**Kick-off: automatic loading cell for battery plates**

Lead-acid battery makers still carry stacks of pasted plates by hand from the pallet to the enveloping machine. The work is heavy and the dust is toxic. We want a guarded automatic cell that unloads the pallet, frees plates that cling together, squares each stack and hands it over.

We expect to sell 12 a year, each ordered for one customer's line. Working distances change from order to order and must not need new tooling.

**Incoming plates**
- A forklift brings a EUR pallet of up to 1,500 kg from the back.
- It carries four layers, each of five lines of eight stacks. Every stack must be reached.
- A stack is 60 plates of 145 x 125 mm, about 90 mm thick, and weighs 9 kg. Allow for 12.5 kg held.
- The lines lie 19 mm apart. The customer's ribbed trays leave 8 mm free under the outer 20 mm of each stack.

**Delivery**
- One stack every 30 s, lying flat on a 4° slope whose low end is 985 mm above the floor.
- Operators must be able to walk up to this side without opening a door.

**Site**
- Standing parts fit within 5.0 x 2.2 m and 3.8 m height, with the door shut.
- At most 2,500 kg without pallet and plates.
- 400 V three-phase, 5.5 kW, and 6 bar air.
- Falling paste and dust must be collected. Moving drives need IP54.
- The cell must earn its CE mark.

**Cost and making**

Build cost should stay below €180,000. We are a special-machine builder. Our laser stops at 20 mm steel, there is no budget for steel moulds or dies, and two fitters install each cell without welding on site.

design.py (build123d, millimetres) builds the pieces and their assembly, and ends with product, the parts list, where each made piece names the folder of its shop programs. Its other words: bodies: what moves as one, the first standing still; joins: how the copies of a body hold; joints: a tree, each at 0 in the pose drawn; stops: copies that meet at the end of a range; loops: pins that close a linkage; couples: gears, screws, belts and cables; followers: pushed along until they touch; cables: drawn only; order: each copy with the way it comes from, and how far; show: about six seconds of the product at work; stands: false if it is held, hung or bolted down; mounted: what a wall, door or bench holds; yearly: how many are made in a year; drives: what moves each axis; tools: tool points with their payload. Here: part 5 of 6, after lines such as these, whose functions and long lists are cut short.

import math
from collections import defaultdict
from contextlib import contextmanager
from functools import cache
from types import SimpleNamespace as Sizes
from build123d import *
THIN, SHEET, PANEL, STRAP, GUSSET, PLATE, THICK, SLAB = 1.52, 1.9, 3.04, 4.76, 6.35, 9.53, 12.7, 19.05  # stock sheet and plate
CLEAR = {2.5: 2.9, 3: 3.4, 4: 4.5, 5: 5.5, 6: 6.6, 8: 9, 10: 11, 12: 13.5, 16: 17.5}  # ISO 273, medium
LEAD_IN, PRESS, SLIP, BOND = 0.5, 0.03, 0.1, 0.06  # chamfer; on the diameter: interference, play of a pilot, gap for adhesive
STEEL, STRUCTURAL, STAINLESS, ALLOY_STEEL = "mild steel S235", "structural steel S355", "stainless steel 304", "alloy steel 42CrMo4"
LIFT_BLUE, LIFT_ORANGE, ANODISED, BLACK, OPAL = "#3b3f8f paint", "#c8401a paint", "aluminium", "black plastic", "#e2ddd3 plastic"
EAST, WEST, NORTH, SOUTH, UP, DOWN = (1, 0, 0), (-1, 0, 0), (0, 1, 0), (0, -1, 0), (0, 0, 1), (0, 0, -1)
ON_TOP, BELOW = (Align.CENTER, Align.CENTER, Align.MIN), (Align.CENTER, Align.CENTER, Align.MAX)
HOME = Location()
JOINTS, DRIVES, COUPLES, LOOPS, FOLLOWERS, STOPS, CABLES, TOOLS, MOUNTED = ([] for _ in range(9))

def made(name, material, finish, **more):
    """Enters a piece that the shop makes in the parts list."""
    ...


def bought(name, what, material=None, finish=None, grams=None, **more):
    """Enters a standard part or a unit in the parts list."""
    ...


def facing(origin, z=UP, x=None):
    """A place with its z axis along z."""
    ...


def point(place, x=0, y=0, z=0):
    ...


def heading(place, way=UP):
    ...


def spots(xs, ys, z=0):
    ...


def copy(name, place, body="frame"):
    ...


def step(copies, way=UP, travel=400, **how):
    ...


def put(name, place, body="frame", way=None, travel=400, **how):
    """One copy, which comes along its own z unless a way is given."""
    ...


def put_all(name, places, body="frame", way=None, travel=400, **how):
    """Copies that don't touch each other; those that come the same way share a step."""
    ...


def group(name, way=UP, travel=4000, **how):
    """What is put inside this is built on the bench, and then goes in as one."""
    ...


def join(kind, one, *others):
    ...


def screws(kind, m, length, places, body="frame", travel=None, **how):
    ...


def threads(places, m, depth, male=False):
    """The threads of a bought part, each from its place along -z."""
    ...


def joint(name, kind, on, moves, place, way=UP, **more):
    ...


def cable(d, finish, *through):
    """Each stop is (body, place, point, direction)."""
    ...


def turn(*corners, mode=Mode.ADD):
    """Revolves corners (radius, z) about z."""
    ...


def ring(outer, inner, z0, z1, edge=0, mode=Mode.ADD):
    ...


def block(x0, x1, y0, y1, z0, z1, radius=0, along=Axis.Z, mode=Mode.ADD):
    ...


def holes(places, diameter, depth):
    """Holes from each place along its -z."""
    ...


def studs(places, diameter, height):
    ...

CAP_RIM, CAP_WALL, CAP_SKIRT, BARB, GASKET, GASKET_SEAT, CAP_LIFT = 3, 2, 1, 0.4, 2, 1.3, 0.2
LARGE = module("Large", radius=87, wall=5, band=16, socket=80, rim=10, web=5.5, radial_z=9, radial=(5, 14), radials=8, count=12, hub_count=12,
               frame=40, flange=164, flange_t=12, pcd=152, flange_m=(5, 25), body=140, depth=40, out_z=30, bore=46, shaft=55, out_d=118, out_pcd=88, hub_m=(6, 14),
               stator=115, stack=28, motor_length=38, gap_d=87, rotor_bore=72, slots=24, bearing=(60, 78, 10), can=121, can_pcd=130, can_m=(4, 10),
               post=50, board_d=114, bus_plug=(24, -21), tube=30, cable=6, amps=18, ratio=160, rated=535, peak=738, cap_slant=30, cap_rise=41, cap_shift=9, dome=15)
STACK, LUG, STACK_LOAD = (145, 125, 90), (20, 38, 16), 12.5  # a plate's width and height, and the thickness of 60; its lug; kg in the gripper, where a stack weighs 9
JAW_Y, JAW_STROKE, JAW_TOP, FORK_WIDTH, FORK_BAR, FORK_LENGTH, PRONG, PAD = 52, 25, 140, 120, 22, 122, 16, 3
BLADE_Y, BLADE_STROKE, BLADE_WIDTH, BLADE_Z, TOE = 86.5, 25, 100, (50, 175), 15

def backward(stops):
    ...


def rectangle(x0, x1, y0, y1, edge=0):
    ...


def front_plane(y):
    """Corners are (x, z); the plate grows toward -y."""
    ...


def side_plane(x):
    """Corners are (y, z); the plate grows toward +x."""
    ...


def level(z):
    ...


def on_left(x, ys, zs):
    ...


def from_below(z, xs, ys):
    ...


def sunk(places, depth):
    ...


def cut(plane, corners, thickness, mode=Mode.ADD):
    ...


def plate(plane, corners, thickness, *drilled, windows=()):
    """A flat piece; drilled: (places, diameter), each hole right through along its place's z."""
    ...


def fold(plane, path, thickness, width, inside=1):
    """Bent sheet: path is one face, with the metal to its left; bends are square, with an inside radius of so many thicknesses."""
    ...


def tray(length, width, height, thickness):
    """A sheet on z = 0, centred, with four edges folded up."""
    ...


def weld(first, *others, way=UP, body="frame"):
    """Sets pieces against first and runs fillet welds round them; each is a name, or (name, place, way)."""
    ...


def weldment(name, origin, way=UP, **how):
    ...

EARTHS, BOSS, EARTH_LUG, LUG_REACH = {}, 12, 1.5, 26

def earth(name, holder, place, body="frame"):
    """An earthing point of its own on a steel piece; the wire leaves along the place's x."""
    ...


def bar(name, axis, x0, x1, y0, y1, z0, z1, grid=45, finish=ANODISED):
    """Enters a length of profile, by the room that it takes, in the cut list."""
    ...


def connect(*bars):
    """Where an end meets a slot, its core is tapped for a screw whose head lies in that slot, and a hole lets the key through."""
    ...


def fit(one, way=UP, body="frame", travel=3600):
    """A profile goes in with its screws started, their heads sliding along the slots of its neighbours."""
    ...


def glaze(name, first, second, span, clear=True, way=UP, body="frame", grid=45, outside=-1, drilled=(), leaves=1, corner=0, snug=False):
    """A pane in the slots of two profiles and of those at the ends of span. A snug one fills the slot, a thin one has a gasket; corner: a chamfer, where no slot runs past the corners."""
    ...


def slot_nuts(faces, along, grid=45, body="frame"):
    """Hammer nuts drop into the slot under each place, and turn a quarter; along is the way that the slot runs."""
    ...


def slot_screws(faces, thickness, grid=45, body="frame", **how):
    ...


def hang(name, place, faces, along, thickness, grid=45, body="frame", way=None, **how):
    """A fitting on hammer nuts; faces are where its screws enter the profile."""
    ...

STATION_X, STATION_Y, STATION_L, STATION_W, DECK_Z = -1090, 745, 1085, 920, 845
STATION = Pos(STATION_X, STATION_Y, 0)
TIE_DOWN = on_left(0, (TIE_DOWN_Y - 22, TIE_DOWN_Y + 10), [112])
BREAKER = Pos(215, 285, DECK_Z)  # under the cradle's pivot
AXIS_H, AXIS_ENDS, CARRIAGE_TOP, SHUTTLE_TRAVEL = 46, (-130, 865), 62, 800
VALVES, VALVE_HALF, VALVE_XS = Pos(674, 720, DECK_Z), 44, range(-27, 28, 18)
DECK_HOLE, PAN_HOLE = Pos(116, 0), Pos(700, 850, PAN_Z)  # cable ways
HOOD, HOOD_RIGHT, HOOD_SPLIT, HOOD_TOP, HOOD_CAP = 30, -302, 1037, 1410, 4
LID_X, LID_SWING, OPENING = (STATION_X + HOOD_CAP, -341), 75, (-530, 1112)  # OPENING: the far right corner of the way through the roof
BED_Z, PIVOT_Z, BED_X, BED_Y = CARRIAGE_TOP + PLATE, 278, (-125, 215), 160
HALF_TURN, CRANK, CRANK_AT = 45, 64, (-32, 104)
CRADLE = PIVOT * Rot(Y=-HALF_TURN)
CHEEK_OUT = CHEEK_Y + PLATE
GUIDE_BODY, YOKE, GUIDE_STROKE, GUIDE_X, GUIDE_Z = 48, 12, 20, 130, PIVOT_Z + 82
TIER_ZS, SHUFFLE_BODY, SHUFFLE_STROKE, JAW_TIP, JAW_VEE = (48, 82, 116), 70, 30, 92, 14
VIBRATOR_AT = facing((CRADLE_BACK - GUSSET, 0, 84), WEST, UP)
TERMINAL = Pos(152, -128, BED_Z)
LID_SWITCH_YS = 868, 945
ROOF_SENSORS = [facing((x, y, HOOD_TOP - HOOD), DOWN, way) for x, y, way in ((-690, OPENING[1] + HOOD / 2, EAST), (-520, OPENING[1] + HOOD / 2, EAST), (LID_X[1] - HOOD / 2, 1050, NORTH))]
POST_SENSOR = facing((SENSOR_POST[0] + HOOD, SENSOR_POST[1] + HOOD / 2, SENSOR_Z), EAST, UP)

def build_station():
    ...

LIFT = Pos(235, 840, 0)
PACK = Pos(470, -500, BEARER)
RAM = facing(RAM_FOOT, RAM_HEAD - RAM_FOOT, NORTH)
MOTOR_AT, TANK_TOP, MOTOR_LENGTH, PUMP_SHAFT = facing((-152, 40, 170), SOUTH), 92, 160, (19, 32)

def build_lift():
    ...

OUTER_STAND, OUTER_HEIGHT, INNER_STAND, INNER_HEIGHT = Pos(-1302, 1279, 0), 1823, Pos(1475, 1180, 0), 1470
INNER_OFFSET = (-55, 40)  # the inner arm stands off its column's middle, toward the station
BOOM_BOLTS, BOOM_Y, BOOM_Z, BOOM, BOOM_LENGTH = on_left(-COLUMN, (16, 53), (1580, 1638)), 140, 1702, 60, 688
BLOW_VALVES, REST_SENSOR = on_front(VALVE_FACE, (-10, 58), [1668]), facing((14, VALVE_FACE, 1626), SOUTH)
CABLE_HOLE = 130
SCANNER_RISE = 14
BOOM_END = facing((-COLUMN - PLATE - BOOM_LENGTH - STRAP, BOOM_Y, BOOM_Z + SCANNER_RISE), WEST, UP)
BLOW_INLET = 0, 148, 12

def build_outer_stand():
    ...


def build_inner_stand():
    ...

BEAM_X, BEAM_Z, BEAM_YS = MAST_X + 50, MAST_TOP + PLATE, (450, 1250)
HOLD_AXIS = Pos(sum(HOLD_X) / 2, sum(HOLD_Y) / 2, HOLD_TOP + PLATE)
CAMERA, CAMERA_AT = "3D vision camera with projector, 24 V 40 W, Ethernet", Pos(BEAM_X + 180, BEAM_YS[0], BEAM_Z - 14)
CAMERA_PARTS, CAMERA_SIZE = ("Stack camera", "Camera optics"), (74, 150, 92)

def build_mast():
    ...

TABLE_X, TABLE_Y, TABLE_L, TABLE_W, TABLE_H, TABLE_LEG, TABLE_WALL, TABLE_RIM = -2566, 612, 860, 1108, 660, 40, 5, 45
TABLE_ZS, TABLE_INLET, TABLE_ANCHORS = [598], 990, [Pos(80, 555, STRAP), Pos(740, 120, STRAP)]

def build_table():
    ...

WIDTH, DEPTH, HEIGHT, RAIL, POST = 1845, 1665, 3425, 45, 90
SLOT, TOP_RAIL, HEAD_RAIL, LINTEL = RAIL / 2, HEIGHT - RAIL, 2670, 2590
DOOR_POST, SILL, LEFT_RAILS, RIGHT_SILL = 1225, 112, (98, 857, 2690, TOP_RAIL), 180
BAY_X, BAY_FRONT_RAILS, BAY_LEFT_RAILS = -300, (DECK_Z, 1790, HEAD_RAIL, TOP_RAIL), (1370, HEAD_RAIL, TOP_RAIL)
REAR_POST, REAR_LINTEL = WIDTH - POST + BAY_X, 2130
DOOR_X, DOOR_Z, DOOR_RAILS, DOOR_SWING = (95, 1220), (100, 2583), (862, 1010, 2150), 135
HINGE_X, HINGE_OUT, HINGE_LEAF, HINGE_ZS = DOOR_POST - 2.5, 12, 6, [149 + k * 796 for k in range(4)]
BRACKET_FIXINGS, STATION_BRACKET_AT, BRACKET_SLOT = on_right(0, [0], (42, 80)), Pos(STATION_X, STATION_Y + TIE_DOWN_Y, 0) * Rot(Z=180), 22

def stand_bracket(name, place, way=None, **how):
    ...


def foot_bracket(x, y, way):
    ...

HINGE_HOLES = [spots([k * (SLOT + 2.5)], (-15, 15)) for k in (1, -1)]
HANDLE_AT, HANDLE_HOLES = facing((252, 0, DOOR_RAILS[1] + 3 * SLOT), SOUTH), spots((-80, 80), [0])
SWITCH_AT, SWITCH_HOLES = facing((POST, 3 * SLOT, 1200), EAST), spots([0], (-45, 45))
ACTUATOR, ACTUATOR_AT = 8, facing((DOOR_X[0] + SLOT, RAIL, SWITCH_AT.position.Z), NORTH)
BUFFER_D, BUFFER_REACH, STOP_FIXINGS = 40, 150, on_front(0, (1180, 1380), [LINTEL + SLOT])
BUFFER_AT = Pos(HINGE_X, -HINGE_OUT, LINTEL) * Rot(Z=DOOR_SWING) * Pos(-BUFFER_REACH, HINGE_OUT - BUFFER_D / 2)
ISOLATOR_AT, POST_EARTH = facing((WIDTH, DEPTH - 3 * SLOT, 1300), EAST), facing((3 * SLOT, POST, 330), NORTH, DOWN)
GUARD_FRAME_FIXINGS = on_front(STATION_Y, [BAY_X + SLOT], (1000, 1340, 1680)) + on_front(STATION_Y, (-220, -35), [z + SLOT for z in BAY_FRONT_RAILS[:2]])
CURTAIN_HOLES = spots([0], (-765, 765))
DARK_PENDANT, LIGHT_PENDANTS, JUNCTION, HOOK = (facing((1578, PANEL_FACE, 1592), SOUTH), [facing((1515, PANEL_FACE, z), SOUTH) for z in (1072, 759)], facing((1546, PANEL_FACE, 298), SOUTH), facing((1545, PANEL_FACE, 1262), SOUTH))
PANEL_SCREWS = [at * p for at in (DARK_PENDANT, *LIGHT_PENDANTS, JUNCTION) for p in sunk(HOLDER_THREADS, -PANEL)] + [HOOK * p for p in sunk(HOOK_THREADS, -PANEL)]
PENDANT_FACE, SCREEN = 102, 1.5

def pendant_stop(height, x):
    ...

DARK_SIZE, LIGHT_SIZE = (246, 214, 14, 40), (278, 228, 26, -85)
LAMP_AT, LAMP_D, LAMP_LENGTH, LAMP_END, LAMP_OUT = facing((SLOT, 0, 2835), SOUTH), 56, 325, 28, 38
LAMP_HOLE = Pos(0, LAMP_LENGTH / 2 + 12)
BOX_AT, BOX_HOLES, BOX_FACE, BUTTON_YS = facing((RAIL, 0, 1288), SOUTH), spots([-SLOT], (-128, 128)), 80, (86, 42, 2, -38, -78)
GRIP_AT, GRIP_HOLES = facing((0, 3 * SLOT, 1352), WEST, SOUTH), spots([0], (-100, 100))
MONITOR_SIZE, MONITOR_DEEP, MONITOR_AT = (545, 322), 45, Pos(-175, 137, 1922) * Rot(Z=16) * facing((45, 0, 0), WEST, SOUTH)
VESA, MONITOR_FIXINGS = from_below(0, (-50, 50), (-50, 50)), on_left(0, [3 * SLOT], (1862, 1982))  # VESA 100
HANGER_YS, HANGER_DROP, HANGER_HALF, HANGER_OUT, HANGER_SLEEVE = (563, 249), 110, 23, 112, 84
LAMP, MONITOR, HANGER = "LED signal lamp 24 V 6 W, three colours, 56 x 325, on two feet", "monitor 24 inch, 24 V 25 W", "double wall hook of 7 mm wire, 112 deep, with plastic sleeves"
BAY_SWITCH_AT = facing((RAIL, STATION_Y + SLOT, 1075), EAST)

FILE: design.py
@bought("Monitor arm", "monitor wall arm 150, VESA 100", "aluminium", BLACK, 650)
def make_monitor_arm():
    x, y, z = MONITOR_AT.position
    with BuildPart() as arm:
        block(-5, 0, 3 * SLOT - 20, 3 * SLOT + 20, z - 75, z + 75)
        cut(level(z - 16), [(-4, 3 * SLOT - 12), (-4, 3 * SLOT + 14), (x + 9, y + 16), (x + 2, y + 12), (x + 6, y - 16)], 32)
        with Locations(MONITOR_AT):
            Box(118, 118, 3, align=BELOW)
            Cylinder(22, 20, align=BELOW)
        holes([MONITOR_AT * p for p in sunk(VESA, -3)], CLEAR[4], 3)
        holes(sunk(MONITOR_FIXINGS, -5), CLEAR[6], 5)
    return arm.part


@bought("Hanger wire", HANGER, "steel", "black paint", 120)
def make_hanger_wire():
    with BuildPart() as hook:
        for side in (-1, 1):
            with BuildLine() as leg:
                FilletPolyline((side * HANGER_HALF, -HANGER_SLEEVE, 5), (side * HANGER_HALF, 8 - HANGER_SLEEVE, 5), (side * 9, -30, 5), (side * 9, -8, 5), radius=20)
            with BuildSketch(Plane((side * HANGER_HALF, -HANGER_SLEEVE, 5), z_dir=NORTH)):
                Circle(3.5)
            sweep(path=leg.line)
            studs([facing((side * HANGER_HALF, -HANGER_SLEEVE, 5), SOUTH)], 7, 11)
        block(-14, 14, -36, 14, 0, 5, 12)
        holes([Pos(0, 0, 5)], CLEAR[6], 5)
    return hook.part


@bought("Hanger prong", HANGER, "PVC", "#f0501a plastic", 50)
def make_hanger_prong():
    with BuildPart() as prong:
        with BuildLine():
            FilletPolyline((0, -HANGER_SLEEVE, 5), (0, -HANGER_DROP, 5), (0, -HANGER_DROP, HANGER_OUT), (0, 22 - HANGER_DROP, HANGER_OUT), radius=13)
        with BuildSketch(Plane((0, -HANGER_SLEEVE, 5), z_dir=NORTH)):
            Circle(5)
        sweep()
        holes([facing((0, -HANGER_SLEEVE, 5), NORTH)], 7 - PRESS, 12)
    return prong.part


def wall(rails, span, infill, outside=-1):
    """Rails and panes slide down between two posts; infill names the pane over each rail, opaque if it ends in panel."""
    for lower, upper, (name, how) in zip(rails, rails[1:], infill.items()):
        fit(lower)
        glaze(name, lower, upper, span, not name.endswith("panel"), outside=outside, **how)
    fit(rails[-1])


def build_walls():
    right, rear, bay_y = WIDTH - POST, DEPTH - RAIL, STATION_Y
    upright = lambda name, x, y, size=RAIL, foot=0, top=HEIGHT: bar(name, "Z", x, x + size, y, y + size, foot, top)
    across = lambda name, x0, x1, y, zs: [bar(name, "X", x0, x1, y, y + RAIL, z, z + RAIL) for z in zs]
    along = lambda name, x, y0, y1, zs: [bar(name, "Y", x, x + RAIL, y0, y1, z, z + RAIL) for z in zs]
    posts = [upright("Front post", 0, 0, POST), upright("Front post", right, 0, POST), upright("Rear corner post", right, DEPTH - POST, POST), upright("Rear corner post", 0, DEPTH - POST, POST),  # each pair has one pattern of key holes
             upright("Middle post", 0, bay_y), upright("Rear post", REAR_POST, rear), upright("Bay post", BAY_X, bay_y, foot=DECK_Z), upright("Bay post", BAY_X, rear, foot=DECK_Z)]
    lintel, cornice = bar("Lintel", "X", POST, right, 0, RAIL, LINTEL, LINTEL + POST), across("Front rail", POST, right, 0, [TOP_RAIL])[0]
    door_post, sill = upright("Door post", DOOR_POST, 0, top=LINTEL), across("Sill", DOOR_POST + RAIL, right, 0, [SILL])[0]
    left, tie = along("Left rail", 0, POST, bay_y, LEFT_RAILS), along("Bay tie", 0, bay_y + RAIL, DEPTH - POST, [TOP_RAIL])
    bay_front, bay_rear = across("Short rail", BAY_X + RAIL, 0, bay_y, BAY_FRONT_RAILS), across("Short rail", BAY_X + RAIL, 0, rear, (DECK_Z, HEAD_RAIL, TOP_RAIL))
    bay_left = along("Bay long rail", BAY_X, bay_y + RAIL, rear, BAY_LEFT_RAILS)
    opening, beside = across("Rear long rail", POST, REAR_POST, rear, (REAR_LINTEL, HEAD_RAIL, TOP_RAIL)), across("Short rail", REAR_POST + RAIL, right, rear, (RIGHT_SILL, HEAD_RAIL, TOP_RAIL))
    side = along("Right rail", WIDTH - RAIL, POST, DEPTH - POST, (RIGHT_SILL, HEAD_RAIL, TOP_RAIL))
    connect(*posts, lintel, cornice, door_post, sill, *left, *tie, *bay_front, *bay_rear, *bay_left, *opening, *beside, *side)
    for post in posts:
        fit(post)
    for x, y, way in ((0, 3 * SLOT, WEST), (WIDTH, SLOT, EAST), (WIDTH, DEPTH - SLOT, EAST), (SLOT, DEPTH, NORTH), (REAR_POST + SLOT, DEPTH, NORTH), (right + SLOT, 0, SOUTH)):
        foot_bracket(x, y, way)
    hang("Bay switch", BAY_SWITCH_AT, [BAY_SWITCH_AT * p for p in GRIP_HOLES], UP, 4, path=[[40, 0, 0], [0, -32, 0], [-600, 0, 0]])
    hang("Earth lug", POST_EARTH, [POST_EARTH], UP, EARTH_LUG)
    hang("Main switch", ISOLATOR_AT, [ISOLATOR_AT * p for p in GRIP_HOLES], UP, 4)
    thin, snug = {}, {"snug": True}
    wall(left, (POST, bay_y), {"Left lower pane": thin, "Left upper pane": {"drilled": [(facing((SLOT, 480, 2600), WEST), 30)]}, "Left panel": snug})
    fit(tie[0])
    wall(bay_front, (BAY_X + RAIL, 0), {"Bay front lower pane": snug, "Bay front upper pane": thin, "Short panel": snug})
    wall(bay_left, (bay_y + RAIL, rear), {"Bay left pane": thin, "Bay left panel": thin})
    wall(bay_rear, (BAY_X + RAIL, 0), {"Bay rear pane": snug, "Short panel": snug}, 1)
    wall(opening, (POST, REAR_POST), {"Rear wide pane": snug, "Rear wide panel": snug}, 1)
    wall(beside, (REAR_POST + RAIL, right), {"Rear narrow pane": snug, "Short panel": snug}, 1)
    wall(side, (POST, DEPTH - POST), {"Right pane": {**snug, "leaves": 2}, "Right panel": snug}, 1)
    with group("door frame", travel=3600):
        fit(lintel)
        fit(door_post, EAST, travel=600)
        glaze("Side panel", sill, lintel, (DOOR_POST + RAIL, right), False, EAST, drilled=[(p, CLEAR[6]) for p in PANEL_SCREWS])
        fit(sill, DOWN, travel=200)
    foot_bracket(DOOR_POST + SLOT, 0, SOUTH)
    glaze("Front panel", lintel, cornice, (POST, right), False)
    fit(cornice)
    stand_bracket("Station bracket", STATION_BRACKET_AT, SOUTH, path=[[0, 0, 40], [0, -1200, 0]])
    screws("Button screw", 6, 16, [STATION * p for p in sunk(TIE_DOWN, -STRAP)], travel=40)
    for p in TIE_DOWN:
        put("Nut M6", STATION * p * Pos(0, 0, -SHEET) * Rot(X=180), path=[[200, 0, 0], [0, 0, -60], [0, -400, 0]])
    slot_nuts(GUARD_FRAME_FIXINGS[:3], UP)
    slot_nuts(GUARD_FRAME_FIXINGS[3:], EAST)
    put("Bay frame", HOME, way=SOUTH, travel=100)
    slot_screws(GUARD_FRAME_FIXINGS, THIN)
    for place in (facing((POST, DEPTH - SLOT, 1050), EAST), facing((REAR_POST, DEPTH - SLOT, 1050), WEST, SOUTH)):
        hang("Light curtain", place, [place * p for p in CURTAIN_HOLES], UP, 4)


def build_door():
    (x0, x1), (z0, z1) = DOOR_X, DOOR_Z
    stiles = [bar("Door stile", "Z", x, x + RAIL, 0, RAIL, z0, z1) for x in (x0, x1 - RAIL)]
    rails = [bar("Door lock rail" if deep else "Door rail", "X", x0 + RAIL, x1 - RAIL, 0, RAIL, z, z + RAIL * (1 + deep)) for z in (z0, *DOOR_RAILS, z1 - RAIL) for deep in [z == DOOR_RAILS[1]]]
    connect(*stiles, *rails)
    switch = hang("Door switch", SWITCH_AT, [SWITCH_AT * p for p in SWITCH_HOLES], UP, 6)
    with group("door", SOUTH, 1500):
        step([copy(s.name, s.place, "door") for s in stiles])
        for lower, upper, name in zip(rails, [*rails[1:], None], ("Door lower pane", "Door panel", "Door main pane", "Door top pane", None)):
            fit(lower, body="door")
            if name:
                glaze(name, lower, upper, (x0 + RAIL, x1 - RAIL), name != "Door panel", body="door")
        hang("Door handle", HANDLE_AT, [HANDLE_AT * p for p in HANDLE_HOLES], EAST, 8, body="door")
        actuator = hang("Door actuator", ACTUATOR_AT, [ACTUATOR_AT * p for p in SWITCH_HOLES], UP, ACTUATOR, body="door")
    for z in HINGE_ZS:
        place = facing((HINGE_X, 0, z), SOUTH)
        for body, fixings in zip(("frame", "door"), HINGE_HOLES):
            slot_nuts([place * p for p in fixings], UP, body=body)
        step([copy("Hinge leaf", place), copy("Hinge knuckle", place, "door")], SOUTH, 100)
        for body, fixings in zip(("frame", "door"), HINGE_HOLES):
            slot_screws([place * p for p in fixings], HINGE_LEAF, body=body)
    hang("Door stop bracket", HOME, STOP_FIXINGS, EAST, STRAP)
    buffer = put("Door buffer", BUFFER_AT, way=DOWN, travel=60)
    put("Nut M8", BUFFER_AT * Pos(0, 0, STRAP), travel=30)
    joint("door", "hinge", "frame", "door", Pos(HINGE_X, -HINGE_OUT, HINGE_ZS[1]), range=[0, DOOR_SWING])
    STOPS.extend([{"joint": "door", "at": 0, "between": [actuator, switch]}, {"joint": "door", "at": DOOR_SWING, "between": [rails[-1].copy, buffer]}])

def build_controls():
    slot_nuts(feet := [LAMP_AT * Rot(Z=a) * LAMP_HOLE for a in (0, 180)], UP)
    step([copy("Signal lamp", LAMP_AT), *[copy("Lamp end", LAMP_AT * Rot(Z=a)) for a in (0, 180)]], SOUTH, 150)
    slot_screws(feet, 4)
    hang("Button box", BOX_AT, [BOX_AT * p for p in BOX_HOLES], UP, 4)
    for name, y in zip(("Stop", "Reset", "Start", "Halt", "Entry"), BUTTON_YS):
        put(f"{name} button", BOX_AT * Pos(0, y, BOX_FACE), travel=60)
        cable(3, "black plastic", *[("frame", BOX_AT, (0, along, 35), NORTH) for along in (-145, y - 20)], ("frame", BOX_AT, (0, y, BOX_FACE - 12), UP))
    hang("Enabling switch", GRIP_AT, [GRIP_AT * p for p in GRIP_HOLES], UP, 4)
    hang("Monitor arm", HOME, MONITOR_FIXINGS, UP, 5)
    step([copy("Monitor", MONITOR_AT), copy("Monitor screen", MONITOR_AT * Pos(0, 0, MONITOR_DEEP))], heading(MONITOR_AT), 100)
    screws("Cap screw", 4, 10, [MONITOR_AT * p for p in sunk(VESA, -3)], travel=20)
    for y in HANGER_YS:
        place = facing((0, y, LEFT_RAILS[1] + SLOT), WEST, SOUTH)
        slot_nuts([place], NORTH)
        step(hanger := [copy("Hanger wire", place), *[copy("Hanger prong", place * Pos(x)) for x in (-HANGER_HALF, HANGER_HALF)]], WEST, 60)
        join("press", *hanger)
        slot_screws([place], 5)
    for name, place, size, shift in (("Lift pendant", DARK_PENDANT, DARK_SIZE, (0, 0)), *[("Teach pendant", p, LIGHT_SIZE, (8, -22)) for p in LIGHT_PENDANTS]):
        join("glue", put(name, place, travel=200), put("Pendant screen", place * Pos(*shift, PENDANT_FACE), travel=100))  # a pendant is bought with its screen bonded in and its stop wired
        put("Pendant stop", stop := place * pendant_stop(size[1], size[3]), travel=40)
        gland = [("frame", place, (0, y - size[1] / 2, PENDANT_FACE - 24), NORTH) for y in (-27, 20)]
        cable(3, "black plastic", *gland, *([("frame", stop, (0, -12, -22), NORTH)] * (size[3] < 0)), ("frame", stop, (0, 0, -10), UP))
    put("Junction box", JUNCTION, travel=200)
    put("Cable hook", HOOK, travel=200)
    screws("Button screw", 6, 12, PANEL_SCREWS, travel=40)


# ---------------------------------------------------------------- overhead cabinet
# It hangs on the left wall; its origin is the middle of its back, with y and z as in the cell.

CABINET_W, CABINET_H, CABINET_D, WALL_PART, CABINET_DOOR, SEAM = 600, 746, 680, 148, 24, 3
CABINET = Pos(0, CABINET_W / 2, 2682 + CABINET_H / 2)
SHELL_X = (CABINET_DOOR - CABINET_D, -WALL_PART - SEAM)
CABINET_FIXINGS = [CABINET.inverse() * p for p in on_left(0, (150, 520), [z + SLOT for z in LEFT_RAILS[2:]])]
VENT_AT, VENT, VENT_HOLE = facing((-301, -CABINET_W / 2, 218), SOUTH), 156, 124
GLANDS = [facing((x, y - CABINET_W / 2, -CABINET_H / 2), DOWN) for x, y in ((-79, 180), (-73, 138), (-63, 92), (-40, 347))]
WALL_TRAY, DOOR_TRAY = facing((0, 0, 0), WEST, NORTH), facing((-CABINET_D, 0, 0), EAST, NORTH)
DOOR_STRIP, GLASS, DOOR_BAR = 80, 4, 50
CABINET_SLOTS = [rectangle(x - 4, x + 4, y - 13, y + 13, -3.9) for x in (-98, -76) for y in range(-75, 250, 40)]
CABINET_HINGES = [Pos(SHELL_X[0], CABINET_W / 2 + 6, z) for z in (-260, 260)]
LOCK_AT, LOCK_THREADS = facing((-CABINET_D, -256, 33), WEST, SOUTH), from_below(0, [0], (-60, 60))
CABINET_LOCK, SPINDLE, SQUARE, CAM_DEEP = "cabinet swing handle with key lock and quarter-turn spindle", 10, 7, CABINET_DOOR + PANEL + 0.3
CAM_THREAD = from_below(0.1 - CAM_DEEP - STRAP, [0], [0])
CHASSIS_DEEP, CHASSIS = 30, (250, 300)
CONTROLS = {"Safety controller": (-90, 190, 260, 110, 100), "Power supply": (160, 190, 90, 125, 115), "Contactors": (-130, 0, 180, 100, 110), "Mains switchgear": (120, 0, 160, 90, 75), "Vision computer": (0, -185, 300, 150, 90)}


def control_fixings(name):
    x, y, _, h, _ = CONTROLS[name]
    return spots([x], (y - h / 2 - 8, y + h / 2 + 8), CHASSIS_DEEP)


@made("Cabinet back", STEEL, "#d3d0c8 paint")
def make_cabinet_back():
    with BuildPart() as back:
        tray(CABINET_W, CABINET_H, WALL_PART, SHEET)
        holes([WALL_TRAY.inverse() * p for p in sunk(CABINET_FIXINGS, -SHEET)], CLEAR[6], SHEET)
        holes([WALL_TRAY.inverse() * p for p in GLANDS], 25, SHEET)
        for slot in CABINET_SLOTS:
            cut(Plane(WALL_TRAY.inverse() * Pos(0, 0, -CABINET_H / 2)), slot, SHEET, Mode.SUBTRACT)
    return back.part


@made("Cabinet shell", STEEL, "#d3d0c8 paint")
def make_cabinet_shell():
    y, z = CABINET_W / 2, CABINET_H / 2
    with BuildPart() as shell:
        fold(side_plane(SHELL_X[0]), [(y - SHEET, z), (-y, z), (-y, -z)], SHEET, SHELL_X[1] - SHELL_X[0])
        cut(Plane(VENT_AT), rectangle(-VENT_HOLE / 2, VENT_HOLE / 2, -VENT_HOLE / 2, VENT_HOLE / 2), -SHEET, Mode.SUBTRACT)
    return shell.part


@made("Cabinet link", STEEL, "#d3d0c8 paint")
def make_cabinet_link():
    y, z = CABINET_W / 2 - SHEET, CABINET_H / 2 - SHEET
    with BuildPart() as link:  # behind the seam
        fold(side_plane(-WALL_PART - 45), [(y - 4, z), (-y, z), (-y, 4 - z)], PANEL, 85)
    return link.part


@made("Cabinet keeper", STEEL, "#d3d0c8 paint")
def make_cabinet_keeper():
    y, z = SHEET - CABINET_W / 2, LOCK_AT.position.Z
    return plate(side_plane(SHELL_X[0]), [(y, z - 40), (y + 22, z - 20), (y + 22, z + 20), (y, z + 40)], PANEL)


@made("Cabinet cam", STAINLESS, "stainless steel")
def make_cabinet_cam():
    half = SQUARE / 2 + 0.15
    return plate(level(-CAM_DEEP - STRAP), rectangle(-11, 36, -11, 11, -6), STRAP, windows=[rectangle(-half, half, -half, half)])


@made("Cabinet chassis", STEEL, "#d3d0c8 paint")
def make_cabinet_chassis():
    x, y = CHASSIS
    with BuildPart() as chassis:
        fold(front_plane(y), [(x, SHEET), (x, CHASSIS_DEEP), (-x, CHASSIS_DEEP), (-x, SHEET)], STRAP, 2 * y)
        holes([p for name in CONTROLS for p in control_fixings(name)], 5, STRAP)
    return chassis.part


def door_strip(x0):
    """A channel at one side of the glass."""
    fold(front_plane(CABINET_H / 2), [(x0, CABINET_DOOR), (x0, 0), (x0 + DOOR_STRIP, 0), (x0 + DOOR_STRIP, CABINET_DOOR)], SHEET, CABINET_H)


@made("Cabinet lock strip", STEEL, "#e4e6ea paint")
def make_cabinet_lock_strip():
    with BuildPart() as strip:
        door_strip(-CABINET_W / 2)
        holes([DOOR_TRAY.inverse() * LOCK_AT * p for p in sunk(LOCK_THREADS, -SHEET)], CLEAR[5], SHEET)
        holes([DOOR_TRAY.inverse() * LOCK_AT], SPINDLE + 3, SHEET)
    return strip.part


@made("Cabinet hinge strip", STEEL, "#e4e6ea paint")
def make_cabinet_hinge_strip():
    with BuildPart() as strip:
        door_strip(CABINET_W / 2 - DOOR_STRIP)
    return strip.part


@made("Cabinet door bar", STEEL, "#e4e6ea paint")
def make_cabinet_door_bar():
    half = CABINET_W / 2 - DOOR_STRIP
    return plate(level(GLASS), rectangle(-half, half, CABINET_H / 2 - DOOR_BAR, CABINET_H / 2), PANEL)


@bought("Cabinet glass", "smoked safety glass 439 x 746 x 4", "glass", "#23262e plastic", 3270)
def make_cabinet_glass():
    half = CABINET_W / 2 - DOOR_STRIP - 0.5
    with BuildPart() as glass:
        block(-half, half, -CABINET_H / 2, CABINET_H / 2, 0, GLASS)
    return glass.part


@bought("Cabinet lock", CABINET_LOCK, "PA6", "#d9d8d4 plastic", 80, threads=threads(LOCK_THREADS, 5, 10))
def make_cabinet_lock():
    with BuildPart() as lock:
        block(-15, 15, -85, 85, 0, 11, 6)
        studs([Pos(0, -62, 11)], 16, 13)
        holes(LOCK_THREADS, 5, 10)
        holes([Pos(0, 0, 11)], SPINDLE + 0.08, 11)
    return lock.part


@bought("Cabinet handle", CABINET_LOCK, "zinc", "#d9d8d4 paint", 80, threads=threads(CAM_THREAD, 5, 12))
def make_cabinet_handle():
    with BuildPart() as handle:
        block(-11, 11, -50, 12, 11.05, 18, 5)
        ring(SPINDLE, 0, -CAM_DEEP, 11.05)
        block(-SQUARE / 2, SQUARE / 2, -SQUARE / 2, SQUARE / 2, CAM_THREAD[0].position.Z, -CAM_DEEP)
        holes(CAM_THREAD, 5, 12)
    return handle.part


@bought("Cabinet hinge pin", "weld-on lift-off hinge 12, pin half with stop", "steel", "#d3d0c8 paint", 55)
def make_cabinet_hinge_pin():
    with BuildPart() as half:
        turn((0, -25), (6, -25), (6, 0), (3, 0), (3, 20, LEAD_IN), (0, 20))
        block(1, 20, -6, 0, -25, 0)
        block(8, 20, -6, 3, -25, 25)
    return half.part


@bought("Cabinet hinge socket", "weld-on lift-off hinge 12, socket half", "steel", "#d3d0c8 paint", 25)
def make_cabinet_hinge_socket():
    with BuildPart() as half:
        ring(12, 0, 0, 25)
        block(-19, -1, -6, -3, 0, 25)
        holes([Pos(0, 0, 25)], 6.08, 25)
    return half.part


@bought("Cabinet fan", "filter fan 156 with louvres, 24 V 4 W, snap-in", "ABS", "#dcd9d0 plastic", 350)
def make_cabinet_fan():
    half, hole, catch = VENT / 2, VENT_HOLE / 2, -SHEET - 0.2
    with BuildPart() as fan:
        block(-half, half, -half, half, 0, 9, 14)
        block(1.5 - hole, hole - 1.5, 5 - hole, hole - 5, -45, 0)
        block(0.2 - hole, hole - 0.2, 5 - hole, hole - 5, -3, 0)
        for k in (-1, 1):
            cut(side_plane(-12), [(k * (hole - 1.4), 0), (k * (hole - 0.2), 0), (k * (hole - 0.2), catch), (k * (hole + BARB), catch), (k * (hole - 0.4), -8), (k * (hole - 1.4), -8)], 24)
        with Locations(*spots([0], range(-48, 49, 12), 9)):
            Box(108, 7, 14, mode=Mode.SUBTRACT)
    return fan.part


@bought("Cable gland", "push-in cable gland 25, for cable to 16", "rubber EPDM", "black rubber", 14)
def make_cable_gland():
    with BuildPart() as gland:
        turn((8, -8), (12.6, -8, 1), (12.6, 0), (18, 0), (18, 10), (14, 12), (12, 28), (8, 28))
    return gland.part


def control_unit(name):
    x, y, w, h, deep = CONTROLS[name]
    with BuildPart() as case:
        block(x - 15, x + 15, y - h / 2 - 16, y + h / 2 + 16, CHASSIS_DEEP, CHASSIS_DEEP + 3)
        block(x - w / 2, x + w / 2, y - h / 2, y + h / 2, CHASSIS_DEEP, CHASSIS_DEEP + deep, 3)
        holes(sunk(control_fixings(name), -3), CLEAR[5], 3)
    return case.part


@bought("Safety controller", "safety PLC 24 V 20 W with 32 inputs, 24 outputs and Ethernet switch", "PC-ABS", "#d9b21c plastic", 1600)
def make_safety_controller():
    return control_unit("Safety controller")


@bought("Power supply", "switching power supply 400 V to 24 V 20 A", "aluminium", ANODISED, 1400)
def make_power_supply():
    return control_unit("Power supply")


@bought("Contactors", "two safety contactors 400 V 25 A with 24 V coils, and a motor starter 4 A", "PA6", "#55585c plastic", 1500)
def make_contactors():
    return control_unit("Contactors")


@bought("Mains switchgear", "circuit breakers 400 V 25 A with residual current device and earth terminals", "PA6", "#d5d5d0 plastic", 1100)
def make_mains_switchgear():
    return control_unit("Mains switchgear")


@bought("Vision computer", "fanless industrial computer 24 V 90 W", "aluminium", "#3a3c3e paint", 3500)
def make_vision_computer():
    return control_unit("Vision computer")


def build_cabinet():
    at, halves = CABINET, (HOME, Rot(X=180))
    slot_nuts([at * p for p in CABINET_FIXINGS], NORTH)
    with weldment("cabinet", at, WEST, travel=800):
        back = put("Cabinet back", at * WALL_TRAY)
        earth("cabinet", weld(back, ("Cabinet chassis", WALL_TRAY, WEST))[0], at * facing((-CHASSIS_DEEP, 228, 95), WEST, DOWN))
        links = weld(back, *[("Cabinet link", p, WEST) for p in halves])
        shells = [weld(link, ("Cabinet shell", p, WEST))[0] for link, p in zip(links, halves)]
        join("weld", *shells)
        weld(shells[0], "Cabinet keeper", way=WEST)
        pins = weld(shells[1], *[("Cabinet hinge pin", p, NORTH) for p in CABINET_HINGES])
        for shell, p in zip(shells, halves):
            join("snap", put("Cabinet fan", at * p * VENT_AT, travel=80), shell)
        for gland in put_all("Cable gland", [at * p for p in GLANDS], travel=40):
            join("press", gland, back)
        for name in CONTROLS:
            put(name, at * WALL_TRAY, travel=700)
            screws("Button screw", 5, 8, [at * WALL_TRAY * p for p in sunk(control_fixings(name), -3)], travel=700)
    screws("Button screw", 6, 12, [at * p for p in sunk(CABINET_FIXINGS, -SHEET)], travel=700)
    with weldment("cabinet door", at, path=[[0, 0, 75], [-300, 0, 0]]):
        door = put("Cabinet lock strip", at * DOOR_TRAY, "cabinet door")
        bars = weld(door, *[("Cabinet door bar", DOOR_TRAY * Rot(Z=a), NORTH) for a in (0, 180)], body="cabinet door")
        hinge_strip = weld(bars[0], ("Cabinet hinge strip", DOOR_TRAY, NORTH), body="cabinet door")[0]
        join("weld", bars[1], hinge_strip)
        sockets = weld(hinge_strip, *[("Cabinet hinge socket", p, NORTH) for p in CABINET_HINGES], body="cabinet door")
        earth("cabinet door", hinge_strip, at * facing((SHEET - CABINET_D, 262, 150), EAST, DOWN), "cabinet door")
        join("glue", put("Cabinet glass", at * DOOR_TRAY, "cabinet door", WEST, 60), *bars)
        step(lock := [copy("Cabinet lock", at * LOCK_AT, "cabinet door"), copy("Cabinet handle", at * LOCK_AT, "cabinet lock")], WEST, 80)
        put("Cabinet cam", at * LOCK_AT, "cabinet lock", EAST, 60)
        screws("Button screw", 5, 8, [at * LOCK_AT * p * Pos(0, 0, 0.1) for p in CAM_THREAD], "cabinet lock", 60)
        screws("Button screw", 5, 10, [at * LOCK_AT * p for p in sunk(LOCK_THREADS, -SHEET)], "cabinet door", 60)
    joint("cabinet door", "hinge", "frame", "cabinet door", at * CABINET_HINGES[0] * Pos(0, 0, 10), DOWN, range=[0, 180], lifts_off=True, after={"cabinet lock": 90})
    joint("cabinet lock", "hinge", "cabinet door", "cabinet lock", at * LOCK_AT * Pos(0, 0, 5), range=[0, 90], holds_by=lock)
    STOPS.extend([{"joint": "cabinet door", "at": 0, "between": [door, shells[0]]}, {"joint": "cabinet door", "at": 180, "between": [sockets[0], pins[0]]}])


# ---------------------------------------------------------------- cables and hoses

FIELD_BOX, FIELD_HOLES = facing((RAIL, 170, LEFT_RAILS[0] + SLOT), EAST), spots((-62, 62), [0])
PAN_INLET, DECK_INLET = (STATION * PAN_HOLE).position, (STATION * VALVES * DECK_HOLE).position


@bought("Field box", "field junction box with terminals for 400 V and 24 V, and sixteen M12 sockets", "PBT-GF30", "#3a3c3e plastic", 450)
def make_field_box():
    with BuildPart() as box:
        block(-70, 70, -10, 10, 0, 4)
        block(-54, 54, -22, 22, 0, 30, 4)
        holes(sunk(FIELD_HOLES, -4), CLEAR[6], 4)
    return box.part


def route(*corners, bend=70, body="frame"):
    """The stops of a cable that runs straight from corner to corner, and is bent at each."""
    stops, corners = [], [Vector(c) for c in corners]
    for k, (a, b) in enumerate(zip(corners, corners[1:])):
        way, back = (b - a).normalized(), min(bend, (b - a).length / 2)
        start, end = a + way * back * (k > 0), b - way * back * (k < len(corners) - 2)
        stops += [(body, HOME, tuple(p), tuple(way)) for p in ([start, end] if (end - start).length > 5 else [start])]
    return stops


def wire(d, *corners, finish="black rubber", bend=70):
    cable(d, finish, *route(*corners, bend=max(bend, 3.2 * d)))

def lay_cables(outer_entry, inner_entry):
    floor, lane, behind = 9, 150, DEPTH + 110
    glands = [tuple((CABINET * p).position) for p in GLANDS]
    unit_at = lambda name, y: (-60, y, CABINET.position.Z - CONTROLS[name][1] - CONTROLS[name][3] / 2)
    below = lambda gland, drop=110: (*gland[:2], gland[2] - drop)
    bundle = lambda gland, x, y: [below(gland), (x, y, 2330), (x, y, 200), (x - 10, y + 90, 130)]
    box = lambda y, z=0: (RAIL + 30, FIELD_BOX.position.Y + y, FIELD_BOX.position.Z + z)
    socket_at = lambda y, z=0: [(RAIL + 85, *box(y, z)[1:]), box(y, z)]

    # Mains come from the floor to the main switch, and go on with the bundle up the near post; switched mains and field bus come down it
    isolator = lambda y: [point(ISOLATOR_AT, y, -70, 40), (WIDTH + 40, ISOLATOR_AT.position.Y + y, floor)]
    wire(15, *isolator(8), (WIDTH + 200, ISOLATOR_AT.position.Y + 8, floor))
    wire(15, unit_at("Mains switchgear", 380), (-60, 380, 2765), (glands[0][0], 300, 2765), (*glands[0][:2], 2765), *bundle(glands[0], -10, 0), (-20, lane + 20, floor), (1000, lane + 20, floor), (WIDTH + 40, lane + 20, floor), *isolator(-25)[::-1])
    wire(12, unit_at("Contactors", 200), (-60, 200, 2962), (-150, 160, 2962), (-150, 138, 2770), (*glands[1][:2], 2770), *bundle(glands[1], -9, 18), (-20, lane, floor), (RAIL + 105, lane, floor), (RAIL + 105, lane, 108), box(-10, -12), bend=40)
    wire(10, box(0, 12), (RAIL + 150, FIELD_BOX.position.Y, 132), (RAIL + 150, lane, floor), (390, lane, floor), (390, 320, 270), point(LIFT * PACK * MOTOR_AT, -84, 0, 60), bend=45)
    wire(14, unit_at("Safety controller", 92), *bundle(glands[2], -24, 10), (-30, lane - 22, 40), (RAIL + 90, lane - 22, 40), *socket_at(-42))
    wire(6, unit_at("Power supply", 460), (-60, 460, 2750), (-60, 300, 2750), unit_at("Safety controller", 300), finish="blue plastic", bend=25)
    wire(6, unit_at("Power supply", 435), (-60, 435, 2750), (-175, 435, 2750), (-175, 435, 3120), (-60, 435, 3120), unit_at("Vision computer", 435), bend=22)
    wire(6, unit_at("Mains switchgear", 470), (-60, 470, 2927.5), finish="brown plastic")
    wire(8, unit_at("Mains switchgear", 350), (-60, 350, 2960), (-60, 240, 2960), unit_at("Contactors", 240), finish="brown plastic", bend=25)
    wire(4, (-60, 120, 2920), (-60, 120, 3005), finish="blue plastic")  # the contactors' coils
    wire(5, (-130, 250, 2880), (-200, 250, 2880), (-200, 250, 3240), (-120, 250, 3240), bend=25)
    for fan, start in zip((CABINET * VENT_AT, CABINET * Rot(X=180) * VENT_AT), ((-130, 120, 2865), (-145, 470, 2837))):
        x, y, z = point(fan, z=-45)
        wire(4, start, *dict.fromkeys([(x, *start[1:]), (x, start[1], z)]), (x, y, z), finish="blue plastic", bend=25)

    # Cameras and monitor
    for k, end in enumerate(([(230, 520, 2610), point(CAMERA_AT, 8, 70, CAMERA_SIZE[2] + 18)], [(90, 560, 2600), (BEAM_X + 70, 980, 2560), (BEAM_X + 70, 980, BEAM_Z - 40), (BEAM_X + 35, 980, BEAM_Z - 40)])):
        y = glands[3][1] + 3.5 - 7 * k
        wire(5, (-60, y, 3165), (-60, y, 3130), (-160, y, 3110), (-160, y, 2770), (glands[3][0], y, 2750), (glands[3][0], y, 2590), (-70, 475 + 10 * k, 2540), (-40, 475 + 10 * k, 2600), (60, 475 + 10 * k, 2600), *end, bend=30)
    wire(5, (-80, 330, 3165), (-80, 330, 3130), (-150, 330, 3080), (-150, 347, 2770), (glands[3][0] - 5, 347, 2725), (glands[3][0] - 5, 347, 2560), (-8, 110, 2450), (-8, 110, 2060), tuple((MONITOR_AT * Pos(0, 110, 14)).position + (0, 0, 40)), tuple((MONITOR_AT * Pos(0, 110, 14)).position), bend=30)

    # Lamp, buttons, switches and light curtain go to the field box
    wire(6, point(LAMP_AT, 0, LAMP_END - LAMP_LENGTH / 2, LAMP_OUT), (SLOT, -LAMP_OUT, 2600), (-8, -14, 2520), (-8, -16, 230), (-30, 110, 150), (-20, 196, 50), (RAIL + 85, 196, 50), *socket_at(26), bend=40)
    wire(12, (RAIL, -35, 1143), (RAIL, -35, 1050), (12, -12, 900), (12, -12, 230), (-52, -12, 190), (-52, 112, 150), (-40, 112, 24), (RAIL + 100, 112, 24), (RAIL + 120, 148, 100), box(-22, -10), bend=45)
    wire(5, tuple((GRIP_AT * Pos(-16, -112, 25)).position), (-25, 83.5, 1150), (-6, 60, 900), (-6, 50, 260), (-62, 120, 150), (-20, 180, 34), (RAIL + 80, 180, 60), *socket_at(8, -10), bend=40)
    wire(5, (POST + 20, 3 * SLOT, 1166), (POST + 20, 3 * SLOT, 240), (RAIL + 95, 140, 160), *socket_at(-22, 12), bend=25)
    wire(5, (RAIL + 25, STATION_Y + SLOT, 990), (RAIL + 25, STATION_Y + SLOT, 200), (38, 730, 180), (38, 215, 180), (RAIL + 15, 215, 175), (RAIL + 15, 215, 142.5), bend=20)
    for k, x in enumerate((POST + 20, REAR_POST - 20)):
        wire(5, (x, DEPTH - SLOT, 300), (x, DEPTH - SLOT, 4), (120 + 8 * k, DEPTH - SLOT - 100, 4), (20 + 8 * k, 830, 4), (54 + 6 * k, 800, 4), (54 + 6 * k, 740, 24), (10 + 8 * k, 725, 24), (10 + 8 * k, 200 - 10 * k, 24), (RAIL + 15, 200 - 10 * k, 50), (RAIL + 15, 200 - 10 * k, 98.5), bend=25)
    wire(6, (-59, 677, 270), (-26, 677, 270), (-22, 690, 60), (-12, 640, 24), (-12, 215, 24), (RAIL + 15, 215, 45), (RAIL + 15, 215, 98.5), bend=30)
    wire(6, point(LIFT * PACK, 120, -34, 168), (825, 200, 268), (790, 135, 4), (RAIL + 130, 135, 4), *socket_at(42, 12), bend=30)

    # The station: one cable and one hose come up through pan and deck; one cable drives the shuttle
    def into_station(k):
        return [(-100, 728, 110), (-110 + k, 790, 115), (-130 + k, 880, 160), (PAN_INLET.X + k, PAN_INLET.Y - 90, 160), (PAN_INLET.X + k, PAN_INLET.Y - 30, 120), (PAN_INLET.X + k, PAN_INLET.Y, 150), (PAN_INLET.X + k, PAN_INLET.Y, 400), (DECK_INLET.X + k, DECK_INLET.Y, 680), (DECK_INLET.X + k, DECK_INLET.Y, DECK_Z + 50)]

    valves = (STATION * VALVES).position
    wire(4, (RAIL + 15, 160, 98.5), (RAIL + 15, 160, 32), (-24, 230, 26), (-24, 725, 26), *into_station(0), (valves.X + VALVE_HALF, valves.Y + 6, DECK_Z + 28), bend=35)
    breaker = STATION * BREAKER
    wire(9, (RAIL + 15, 145, 98.5), (RAIL + 15, 145, 32), (-60, 200, 45), (-60, 725, 45), *into_station(11), (-330, 1560, DECK_Z + 30), (-975, 1560, DECK_Z + 30), point(breaker, AXIS_ENDS[0] + 30, 180, 30), bend=35)
    wire(10, (WIDTH + 150, behind + 40, 6), (PAN_INLET.X - 11, behind + 40, 6), (PAN_INLET.X - 11, PAN_INLET.Y, 6), *into_station(-11)[6:], (valves.X + VALVE_HALF, valves.Y - 25, DECK_Z + 22), finish="blue plastic", bend=35)
    # Valve 0 feeds the shuttle's own terminal, 1 the blow-off valves, and 2 and 3 raise and swing the hold-down arm
    outlet = lambda k, side: (valves.X + VALVE_XS[k], valves.Y + 22 * side, DECK_Z + 70)
    from_above = lambda k, side, x, y: [(x, y, DECK_Z + 130), (*outlet(k, side)[:2], DECK_Z + 130), outlet(k, side)]
    on_bed = lambda *p, way: ("shuttle", breaker, p, way)
    port = lambda k, side: ("shuttle", breaker * TERMINAL, (15 * k - 30, 14 * side, 68), UP)
    for k, (d, finish, start) in enumerate(((8, "blue plastic", (outlet(0, -1), UP)), (7, "black rubber", ((valves.X - 10, valves.Y - 45, DECK_Z + 22), SOUTH)))):  # air, and 24 V with field bus, trail the shuttle
        x = 108 - 12 * k
        cable(d, finish, ("frame", HOME, *start), ("frame", HOME, (valves.X - 40 - 14 * k, valves.Y - 110, DECK_Z + 110 - 20 * k), (-0.8, -0.6, 0)), on_bed(x, BED_Y + 10, BED_Z + 20, way=SOUTH),
              on_bed(x - 30, -60, BED_Z + 40, way=SOUTH), ("shuttle", breaker * TERMINAL, (-43, 14 - 28 * k, 40), EAST))
    cable(6, "black rubber", ("shuttle", breaker * TERMINAL, (-28, 30, 40), NORTH), on_bed(100, 30, BED_Z + 28, way=NORTH), on_bed(30, 90, CRANK_AT[1], way=WEST), on_bed(CRANK_AT[0], 45, CRANK_AT[1], way=SOUTH))  # and loop on to the cradle's motor
    for k, z in enumerate(TIER_ZS):  # a twin hose to each shuffling cylinder, in a loop that follows the cradle
        y, finish = CHEEK_OUT + 44, ("#8a8a8e plastic", "#a8454a plastic", "#8a8a8e plastic")[k]
        cable(6, finish, port(2 + k, -1), on_bed(168 + 7 * k, -150, PIVOT_Z - 10, way=(-0.1, 0, 1)), on_bed(62, -y, PIVOT_Z + 84 + 7 * k, way=WEST), ("cradle", breaker * CRADLE, (15, -y, z), WEST))
        cable(6, finish, port(2 + k, 1), on_bed(140, -62 - 7 * k, BED_Z + 96, way=(-0.8, 0.6, 0)), on_bed(116 - 7 * k, 0, BED_Z + 86, way=NORTH), on_bed(-40, y + 7 * k, BED_Z + 40, way=WEST), on_bed(-150 - 7 * k, y, PIVOT_Z - 70, way=UP), ("cradle", breaker * CRADLE, (-15, y, z), EAST))
    for side in (-1, 1):
        cable(4, "blue plastic", port(1, side), on_bed(GUIDE_X - 24 + 12 * side, -80, GUIDE_Z - 40, way=UP), on_bed(GUIDE_X - 24 + 12 * side, -40, GUIDE_Z, way=NORTH))
    cable(4, "blue plastic", port(0, 1), on_bed(20, -70, PIVOT_Z - 100, way=WEST), on_bed(-70, -60, PIVOT_Z - 60, way=(-0.6, 0, 0.8)), ("cradle", breaker * CRADLE * VIBRATOR_AT, (0, -16 * heading(VIBRATOR_AT, NORTH)[1], 30), (0, heading(VIBRATOR_AT, NORTH)[1], 0)))
    inputs = lambda k: [(valves.X - 20 + 8 * k, valves.Y + 110, DECK_Z + 22), (valves.X - 20 + 8 * k, valves.Y + 45, DECK_Z + 22)]
    for k, y in enumerate(LID_SWITCH_YS):  # along the tie, and down the rear post
        x, z = HOOD_RIGHT - 9 - 8 * k, HOOD_TOP - HOOD - 18
        wire(4, (HOOD_RIGHT - HOOD / 2 - 12, y + 18, z), (x, y + 18, z), (x, 1610, z), (x, 1610, DECK_Z + 22), *inputs(4 + k), bend=14)
    for k, place in enumerate(ROOF_SENSORS):  # under the roof and past the lid's hinges
        x, y, z = point(place, 43, 0, 36)
        lane_x = LID_X[1] - 45 - 8 * k
        under_roof = route((x, y, z), point(place, 70, 0, 36), (lane_x, OPENING[1] + 90, z + 24), (lane_x, 1615, z + 24), (lane_x, 1615, HOOD_SPLIT + 80), bend=20, body="lid")
        cable(4, "black rubber", *under_roof, *route((lane_x, 1600, HOOD_SPLIT - 70), (lane_x, 1600, DECK_Z + 22), *inputs(1 + k), bend=14))
    x, y, z = point(POST_SENSOR, 43, 0, 36)
    wire(5, (x, y, z), (x, y, z + 45), (x + 10, y + 90, z), (x + 10, y + 130, DECK_Z + 22), *inputs(0), bend=25)
    for k, z in enumerate((30, 125, 60, 95)):  # hold-down cylinder
        x, y, top = HOLD_AXIS.position
        lane_y, hose = y - 62 - 6 * (k % 2), [(px + 6 * (2 * (k % 2) - 1), py + 12 - 6 * (k // 2), pz) for px, py, pz in into_station(0)]
        wire(5, (x - 12, y - 23, top + z), (x - 12, lane_y, top + z), (x - 45 - 6 * (k // 2), lane_y, 110), (30 - 6 * k, lane_y, 36), (30 - 6 * k, 728, 36), *hose[:-1], *from_above(2 + k // 2, 2 * (k % 2) - 1, *hose[-1][:2]), finish="red plastic", bend=25)
    wire(12, point(LIFT * PACK * MOTOR_AT, 42, 0, -32), point(LIFT * PACK, -20, 72, 170), point(LIFT * PACK, 55, 72, 170), point(LIFT * PACK, 55, 20, 170), finish="zinc steel", bend=40)  # from the pump to the valves
    cable(14, "black rubber", *route(point(LIFT * PACK, 75, 20, 120), point(LIFT * PACK, 75, 76, 120), point(LIFT * PACK, 260, 76, 120), *[point(LIFT, 730, y, z) for y, z in ((-440, 45), (-170, 45), (-170, 180))], bend=50), ("lift barrel", LIFT * RAM, (-47, 0, 100), EAST))  # under the floor, clear of the closing arms

    # The arms' controllers stand in the delivery table
    inlet = lambda k, y: [(TABLE_X + 610, TABLE_Y + y, 60 + 12 * k), (TABLE_X + 740, TABLE_Y + y, 60 + 12 * k), (TABLE_X + 760, TABLE_Y + TABLE_INLET - 50 + 20 * k, 40), (TABLE_X + TABLE_L + 90, TABLE_Y + TABLE_INLET - 50 + 20 * k, 40)]
    for k, (stand, height, entry, y) in enumerate(((OUTER_STAND, OUTER_HEIGHT, outer_entry, 780), (INNER_STAND, INNER_HEIGHT, inner_entry, 330))):
        x0, y0, _ = stand.position
        x1, y1, _ = point(stand, *INNER_OFFSET * k)
        approach = [(-1560, behind + 14 * k, floor), (x0 - 60, behind + 14 * k, floor), (x0 - 40, DEPTH - 60, 40)] if k else [(-1560, DEPTH + 40, floor), (x0, DEPTH + 40, 40)]
        cable(LARGE.cable, "black rubber", *route(*inlet(k, y), *approach, (x0, y0 + 220, CABLE_HOLE), (x0, y0 + 70, CABLE_HOLE), (x1, y1, CABLE_HOLE), (x1, y1, height), bend=45), *backward(entry))
    wire(9, *inlet(2, 830), (-1540, behind - 20, floor), (-130, behind - 20, floor), (-130, 1560, floor), (-90, 1450, 160), (-90, 880, 160), (-90, 790, 110), (-85, 725, 100), (-48, 690, 56), (-48, 190, 56), (RAIL + 15, 175, 60), (RAIL + 15, 175, 98.5), bend=35)
    wire(9, (TABLE_X + 560, TABLE_Y + 653, 150), (TABLE_X + 560, TABLE_Y + 457, 150))  # the supply loops on to the second controller
    wire(9, *inlet(3, 380), (-1580, behind + 28, floor), (WIDTH - 105, behind + 28, floor), (WIDTH - 105, 60, floor), (1596, -26, 60), point(JUNCTION, 50, -78, 50), bend=45)
    x0, y0, _ = OUTER_STAND.position
    wire(6, *inlet(4, 730), (x0 - 150, y0 + 340, 60), (x0 - 90, y0 + 110, 480), (x0 - 60, y0 + BOOM_Y, BOOM_Z - 100), (x0 - 60, y0 + BOOM_Y, BOOM_Z), point(OUTER_STAND * BOOM_END, -SCANNER_RISE), bend=45)
    first, second = (OUTER_STAND * p for p in BLOW_VALVES)
    inlet_x, inlet_y, inlet_z = BLOW_INLET
    wire(6, point(first, inlet_x + 12, inlet_y, inlet_z), point(second, inlet_x - 12, inlet_y, inlet_z), finish="#c8c8cc plastic")
    wire(6, point(second, inlet_x + 12, inlet_y, inlet_z), point(second, 82, inlet_y - 10, inlet_z), (x0 + 125, y0 - 60, 1720), (x0 + 112, y0 + 40, 1560), (x0 + 112, y0 + 40, 60), (PAN_INLET.X - 90, PAN_INLET.Y - 12, floor),
         *[(x, y - 12, z) for x, y, z in into_station(0)[5:-1]], *from_above(1, -1, DECK_INLET.X, DECK_INLET.Y - 12), finish="#c8c8cc plastic", bend=25)

    def to_inputs(k):
        """Down the column, and up through pan and deck."""
        x, dy = x0 + 119 + 5 * k, -14 + 4 * k
        return [(x, y0 - 112, 1700), (x, y0 + 40, 1560), (x, y0 + 40, 60), (PAN_INLET.X - 90, PAN_INLET.Y + dy, floor), *[(px, py + dy, pz) for px, py, pz in into_station(9)[5:]], (valves.X + VALVE_HALF, valves.Y - 12 + 5 * k, DECK_Z + 28)]

    for k, valve in enumerate((first, second)):
        wire(4, point(valve, 22, 116, 16), point(valve, 22, 128, 34), (x0 + 119 + 5 * k, y0 - 170, 1790), *to_inputs(k), bend=13)
    x, y, z = point(OUTER_STAND * REST_SENSOR, -66, -22, 11)
    loop = [("frame", HOME, p, way) for p, way in (((x, y, z), WEST), ((x - 46, y + 20, z - 62), DOWN), ((x + 10, y + 44, z - 126), EAST))]
    cable(4, "#b8b4ac plastic", *loop, *route((x0 + 80, y + 44, z - 126), (x0 + 129, y + 44, z - 126), (x0 + 129, y0 + 40, 1440), *to_inputs(2)[2:], bend=25))

    # Earth wires, 6 mm2, from the field box and the arm controllers to each frame's own point
    def earth_wire(*corners, to):
        wire(5, *corners, point(to, LUG_REACH + 45, 0, 3), point(to, LUG_REACH, 0, 3), finish="#9ab52a plastic", bend=20)

    tail = lambda name, out: point(EARTHS[name], LUG_REACH + out, 0, 3)
    earth_wire(box(-20, 20), (RAIL + 75, 150, 140), (RAIL + 75, 150, 200), to=POST_EARTH)
    earth_wire(box(46, -12), (RAIL + 165, 216, 108), (RAIL + 175, 250, 60), (RAIL + 180, 300, 34), to=EARTHS["mast"])
    earth_wire(box(34, -16), (RAIL + 180, 204, 104), (300, 190, 4), (1000, 190, 4), (1115, 130, 60), to=EARTHS["lift"])
    earth_wire(tail("lift", 0), tail("lift", 60), (1260, 194, 4), (1615, 400, 4), (1615, 720, 4), to=EARTHS["Inner column"])
    earth_wire((RAIL + 15, 130, 98.5), (RAIL + 15, 130, 50), (-72, 200, 60), (-72, 725, 60), *[(x, y + 18, z) for x, y, z in into_station(0)], to=EARTHS["station"])
    earth_wire((TABLE_X + 560, TABLE_Y + 907, 20), to=EARTHS["table"])
    earth_wire(*inlet(-0.5, 690), (-1560, 1680, 34), (OUTER_STAND.position.X - 180, 1680, 34), to=EARTHS["Outer column"])
    earth_wire((-33, 500, 3055), (-33, 528, 3055), to=EARTHS["cabinet"])
    cable(5, "#9ab52a plastic", *route((-105, 480, 3080), (-200, 480, 3080), (-450, 555, 3080), (-560, 555, 3040)), ("cabinet door", EARTHS["cabinet door"], (LUG_REACH, 0, 3), WEST))

    # Pendants: the red cable hangs in three turns on its hook
    tail = lambda at, size: point(at, 0, -size[1] / 2 - 27, PENDANT_FACE - 24)
    turns = [("frame", HOME, (1540 + (185 - 9 * k) * math.cos(a), 6 - 2.5 * (4 * k + i), 1092 + (188 - 4 * k) * math.sin(a)), (-math.sin(a), 0, math.cos(a))) for k in range(3) for i in range(4) for a in [math.radians(90 + 90 * i)]]
    cable(8, "#b8322c rubber", ("frame", HOME, tail(DARK_PENDANT, DARK_SIZE), DOWN), ("frame", HOME, (1640, -25, 1330), (-0.6, 0, -0.8)), *turns, ("frame", HOME, (1540, -26, 1275), WEST),
          *route((1350, -20, 1090), (1365, -12, 800), (1410, -12, 380), (1400, -26, 110), (1496, -26, 110), point(JUNCTION, -50, -78, 50), bend=45))
    upper, lower = (tail(at, LIGHT_SIZE) for at in LIGHT_PENDANTS)
    wire(7, upper, (upper[0], upper[1], upper[2] - 25), (1400, -10, 880), (1430, -6, 620), (1455, -8, 150), (1540, -26, 140), point(JUNCTION, -4, -78, 50), bend=25)
    wire(7, lower, (lower[0], lower[1], 520), (1445, -20, 390), (1445, -20, 125), (1550, -26, 118), point(JUNCTION, 4, -78, 50), bend=25)


# ---------------------------------------------------------------- the cell

build_station()
build_lift()
build_mast()
ENTRIES = build_outer_stand(), build_inner_stand()
build_table()
build_walls()
hang("Field box", FIELD_BOX, [FIELD_BOX * p for p in FIELD_HOLES], NORTH, 4)
build_door()
build_controls()
build_cabinet()
lay_cables(*ENTRIES)


def arm_pose(arm, *angles):
    return {f"{arm} J{k + 1}": angle for k, angle in enumerate(angles)}


def both(name, value):
    return {f"{name} {k}": value for k in (1, 2)}


# The inner arm lays a stack in the cradle; the station stands it up, shuffles and squares it, and meanwhile the lift brings up the next layer; the outer arm lays the stack on the delivery fixture.
EDGE_GRIP, FACE_GRIP, SHUFFLE, ALIGN = BLADE_Y - STACK[0] / 2, JAW_Y - PAD - STACK[2] / 2, 26.5, JAW_TIP - STACK[0] / 2
OVER_PALLET, NEAR_PALLET, AT_PALLET = (arm_pose("inner", 96.1, *bend, 0, -65.9) for bend in ((1.6, -9.4, -11.0), (-18.6, -16.4, 2.2), (-28.6, -22.8, 5.8)))
OVER_CRADLE, NEAR_CRADLE, AT_CRADLE = (arm_pose("inner", 18.14, *bend, 0, 36.14) for bend in ((-17.63, -108.97, -91.34), (-21.97, -110.67, -88.7), (-26.54, -113.27, -86.73)))
BEFORE_BAY = arm_pose("inner", 23, 8.2, -60.1, -68.3, 0, 41)
OVER_HOOD, IN_HOOD, OVER_STACK, AT_STACK = (arm_pose("outer", 66.87, *bend, -6, -11.13) for bend in ((-43.14, 17.07, 71.21), (-68.77, 6.79, 86.56), (-80.03, -2.65, 88.38), (-88.46, -12.12, 87.34)))
BESIDE_REST = arm_pose("outer", 36, -7.5, 6.5, 25, -6, -42)
OVER_FIXTURE, NEAR_FIXTURE, AT_FIXTURE, LEAVING, OFF_FIXTURE = (arm_pose("outer", *angles) for angles in (
    (-57.9, -84.0, -46.8, -47.1, -46.8, -1.5), (-59.2, -112.2, -84.7, -56.9, -48.1, -1.4), (-59.4, -118.8, -96.0, -61.6, -48.3, -1.4), (-56.0, -120.6, -102.9, -66.4, -44.8, -1.8), (-52.9, -123.9, -113.2, -73.2, -41.8, -2.1)))
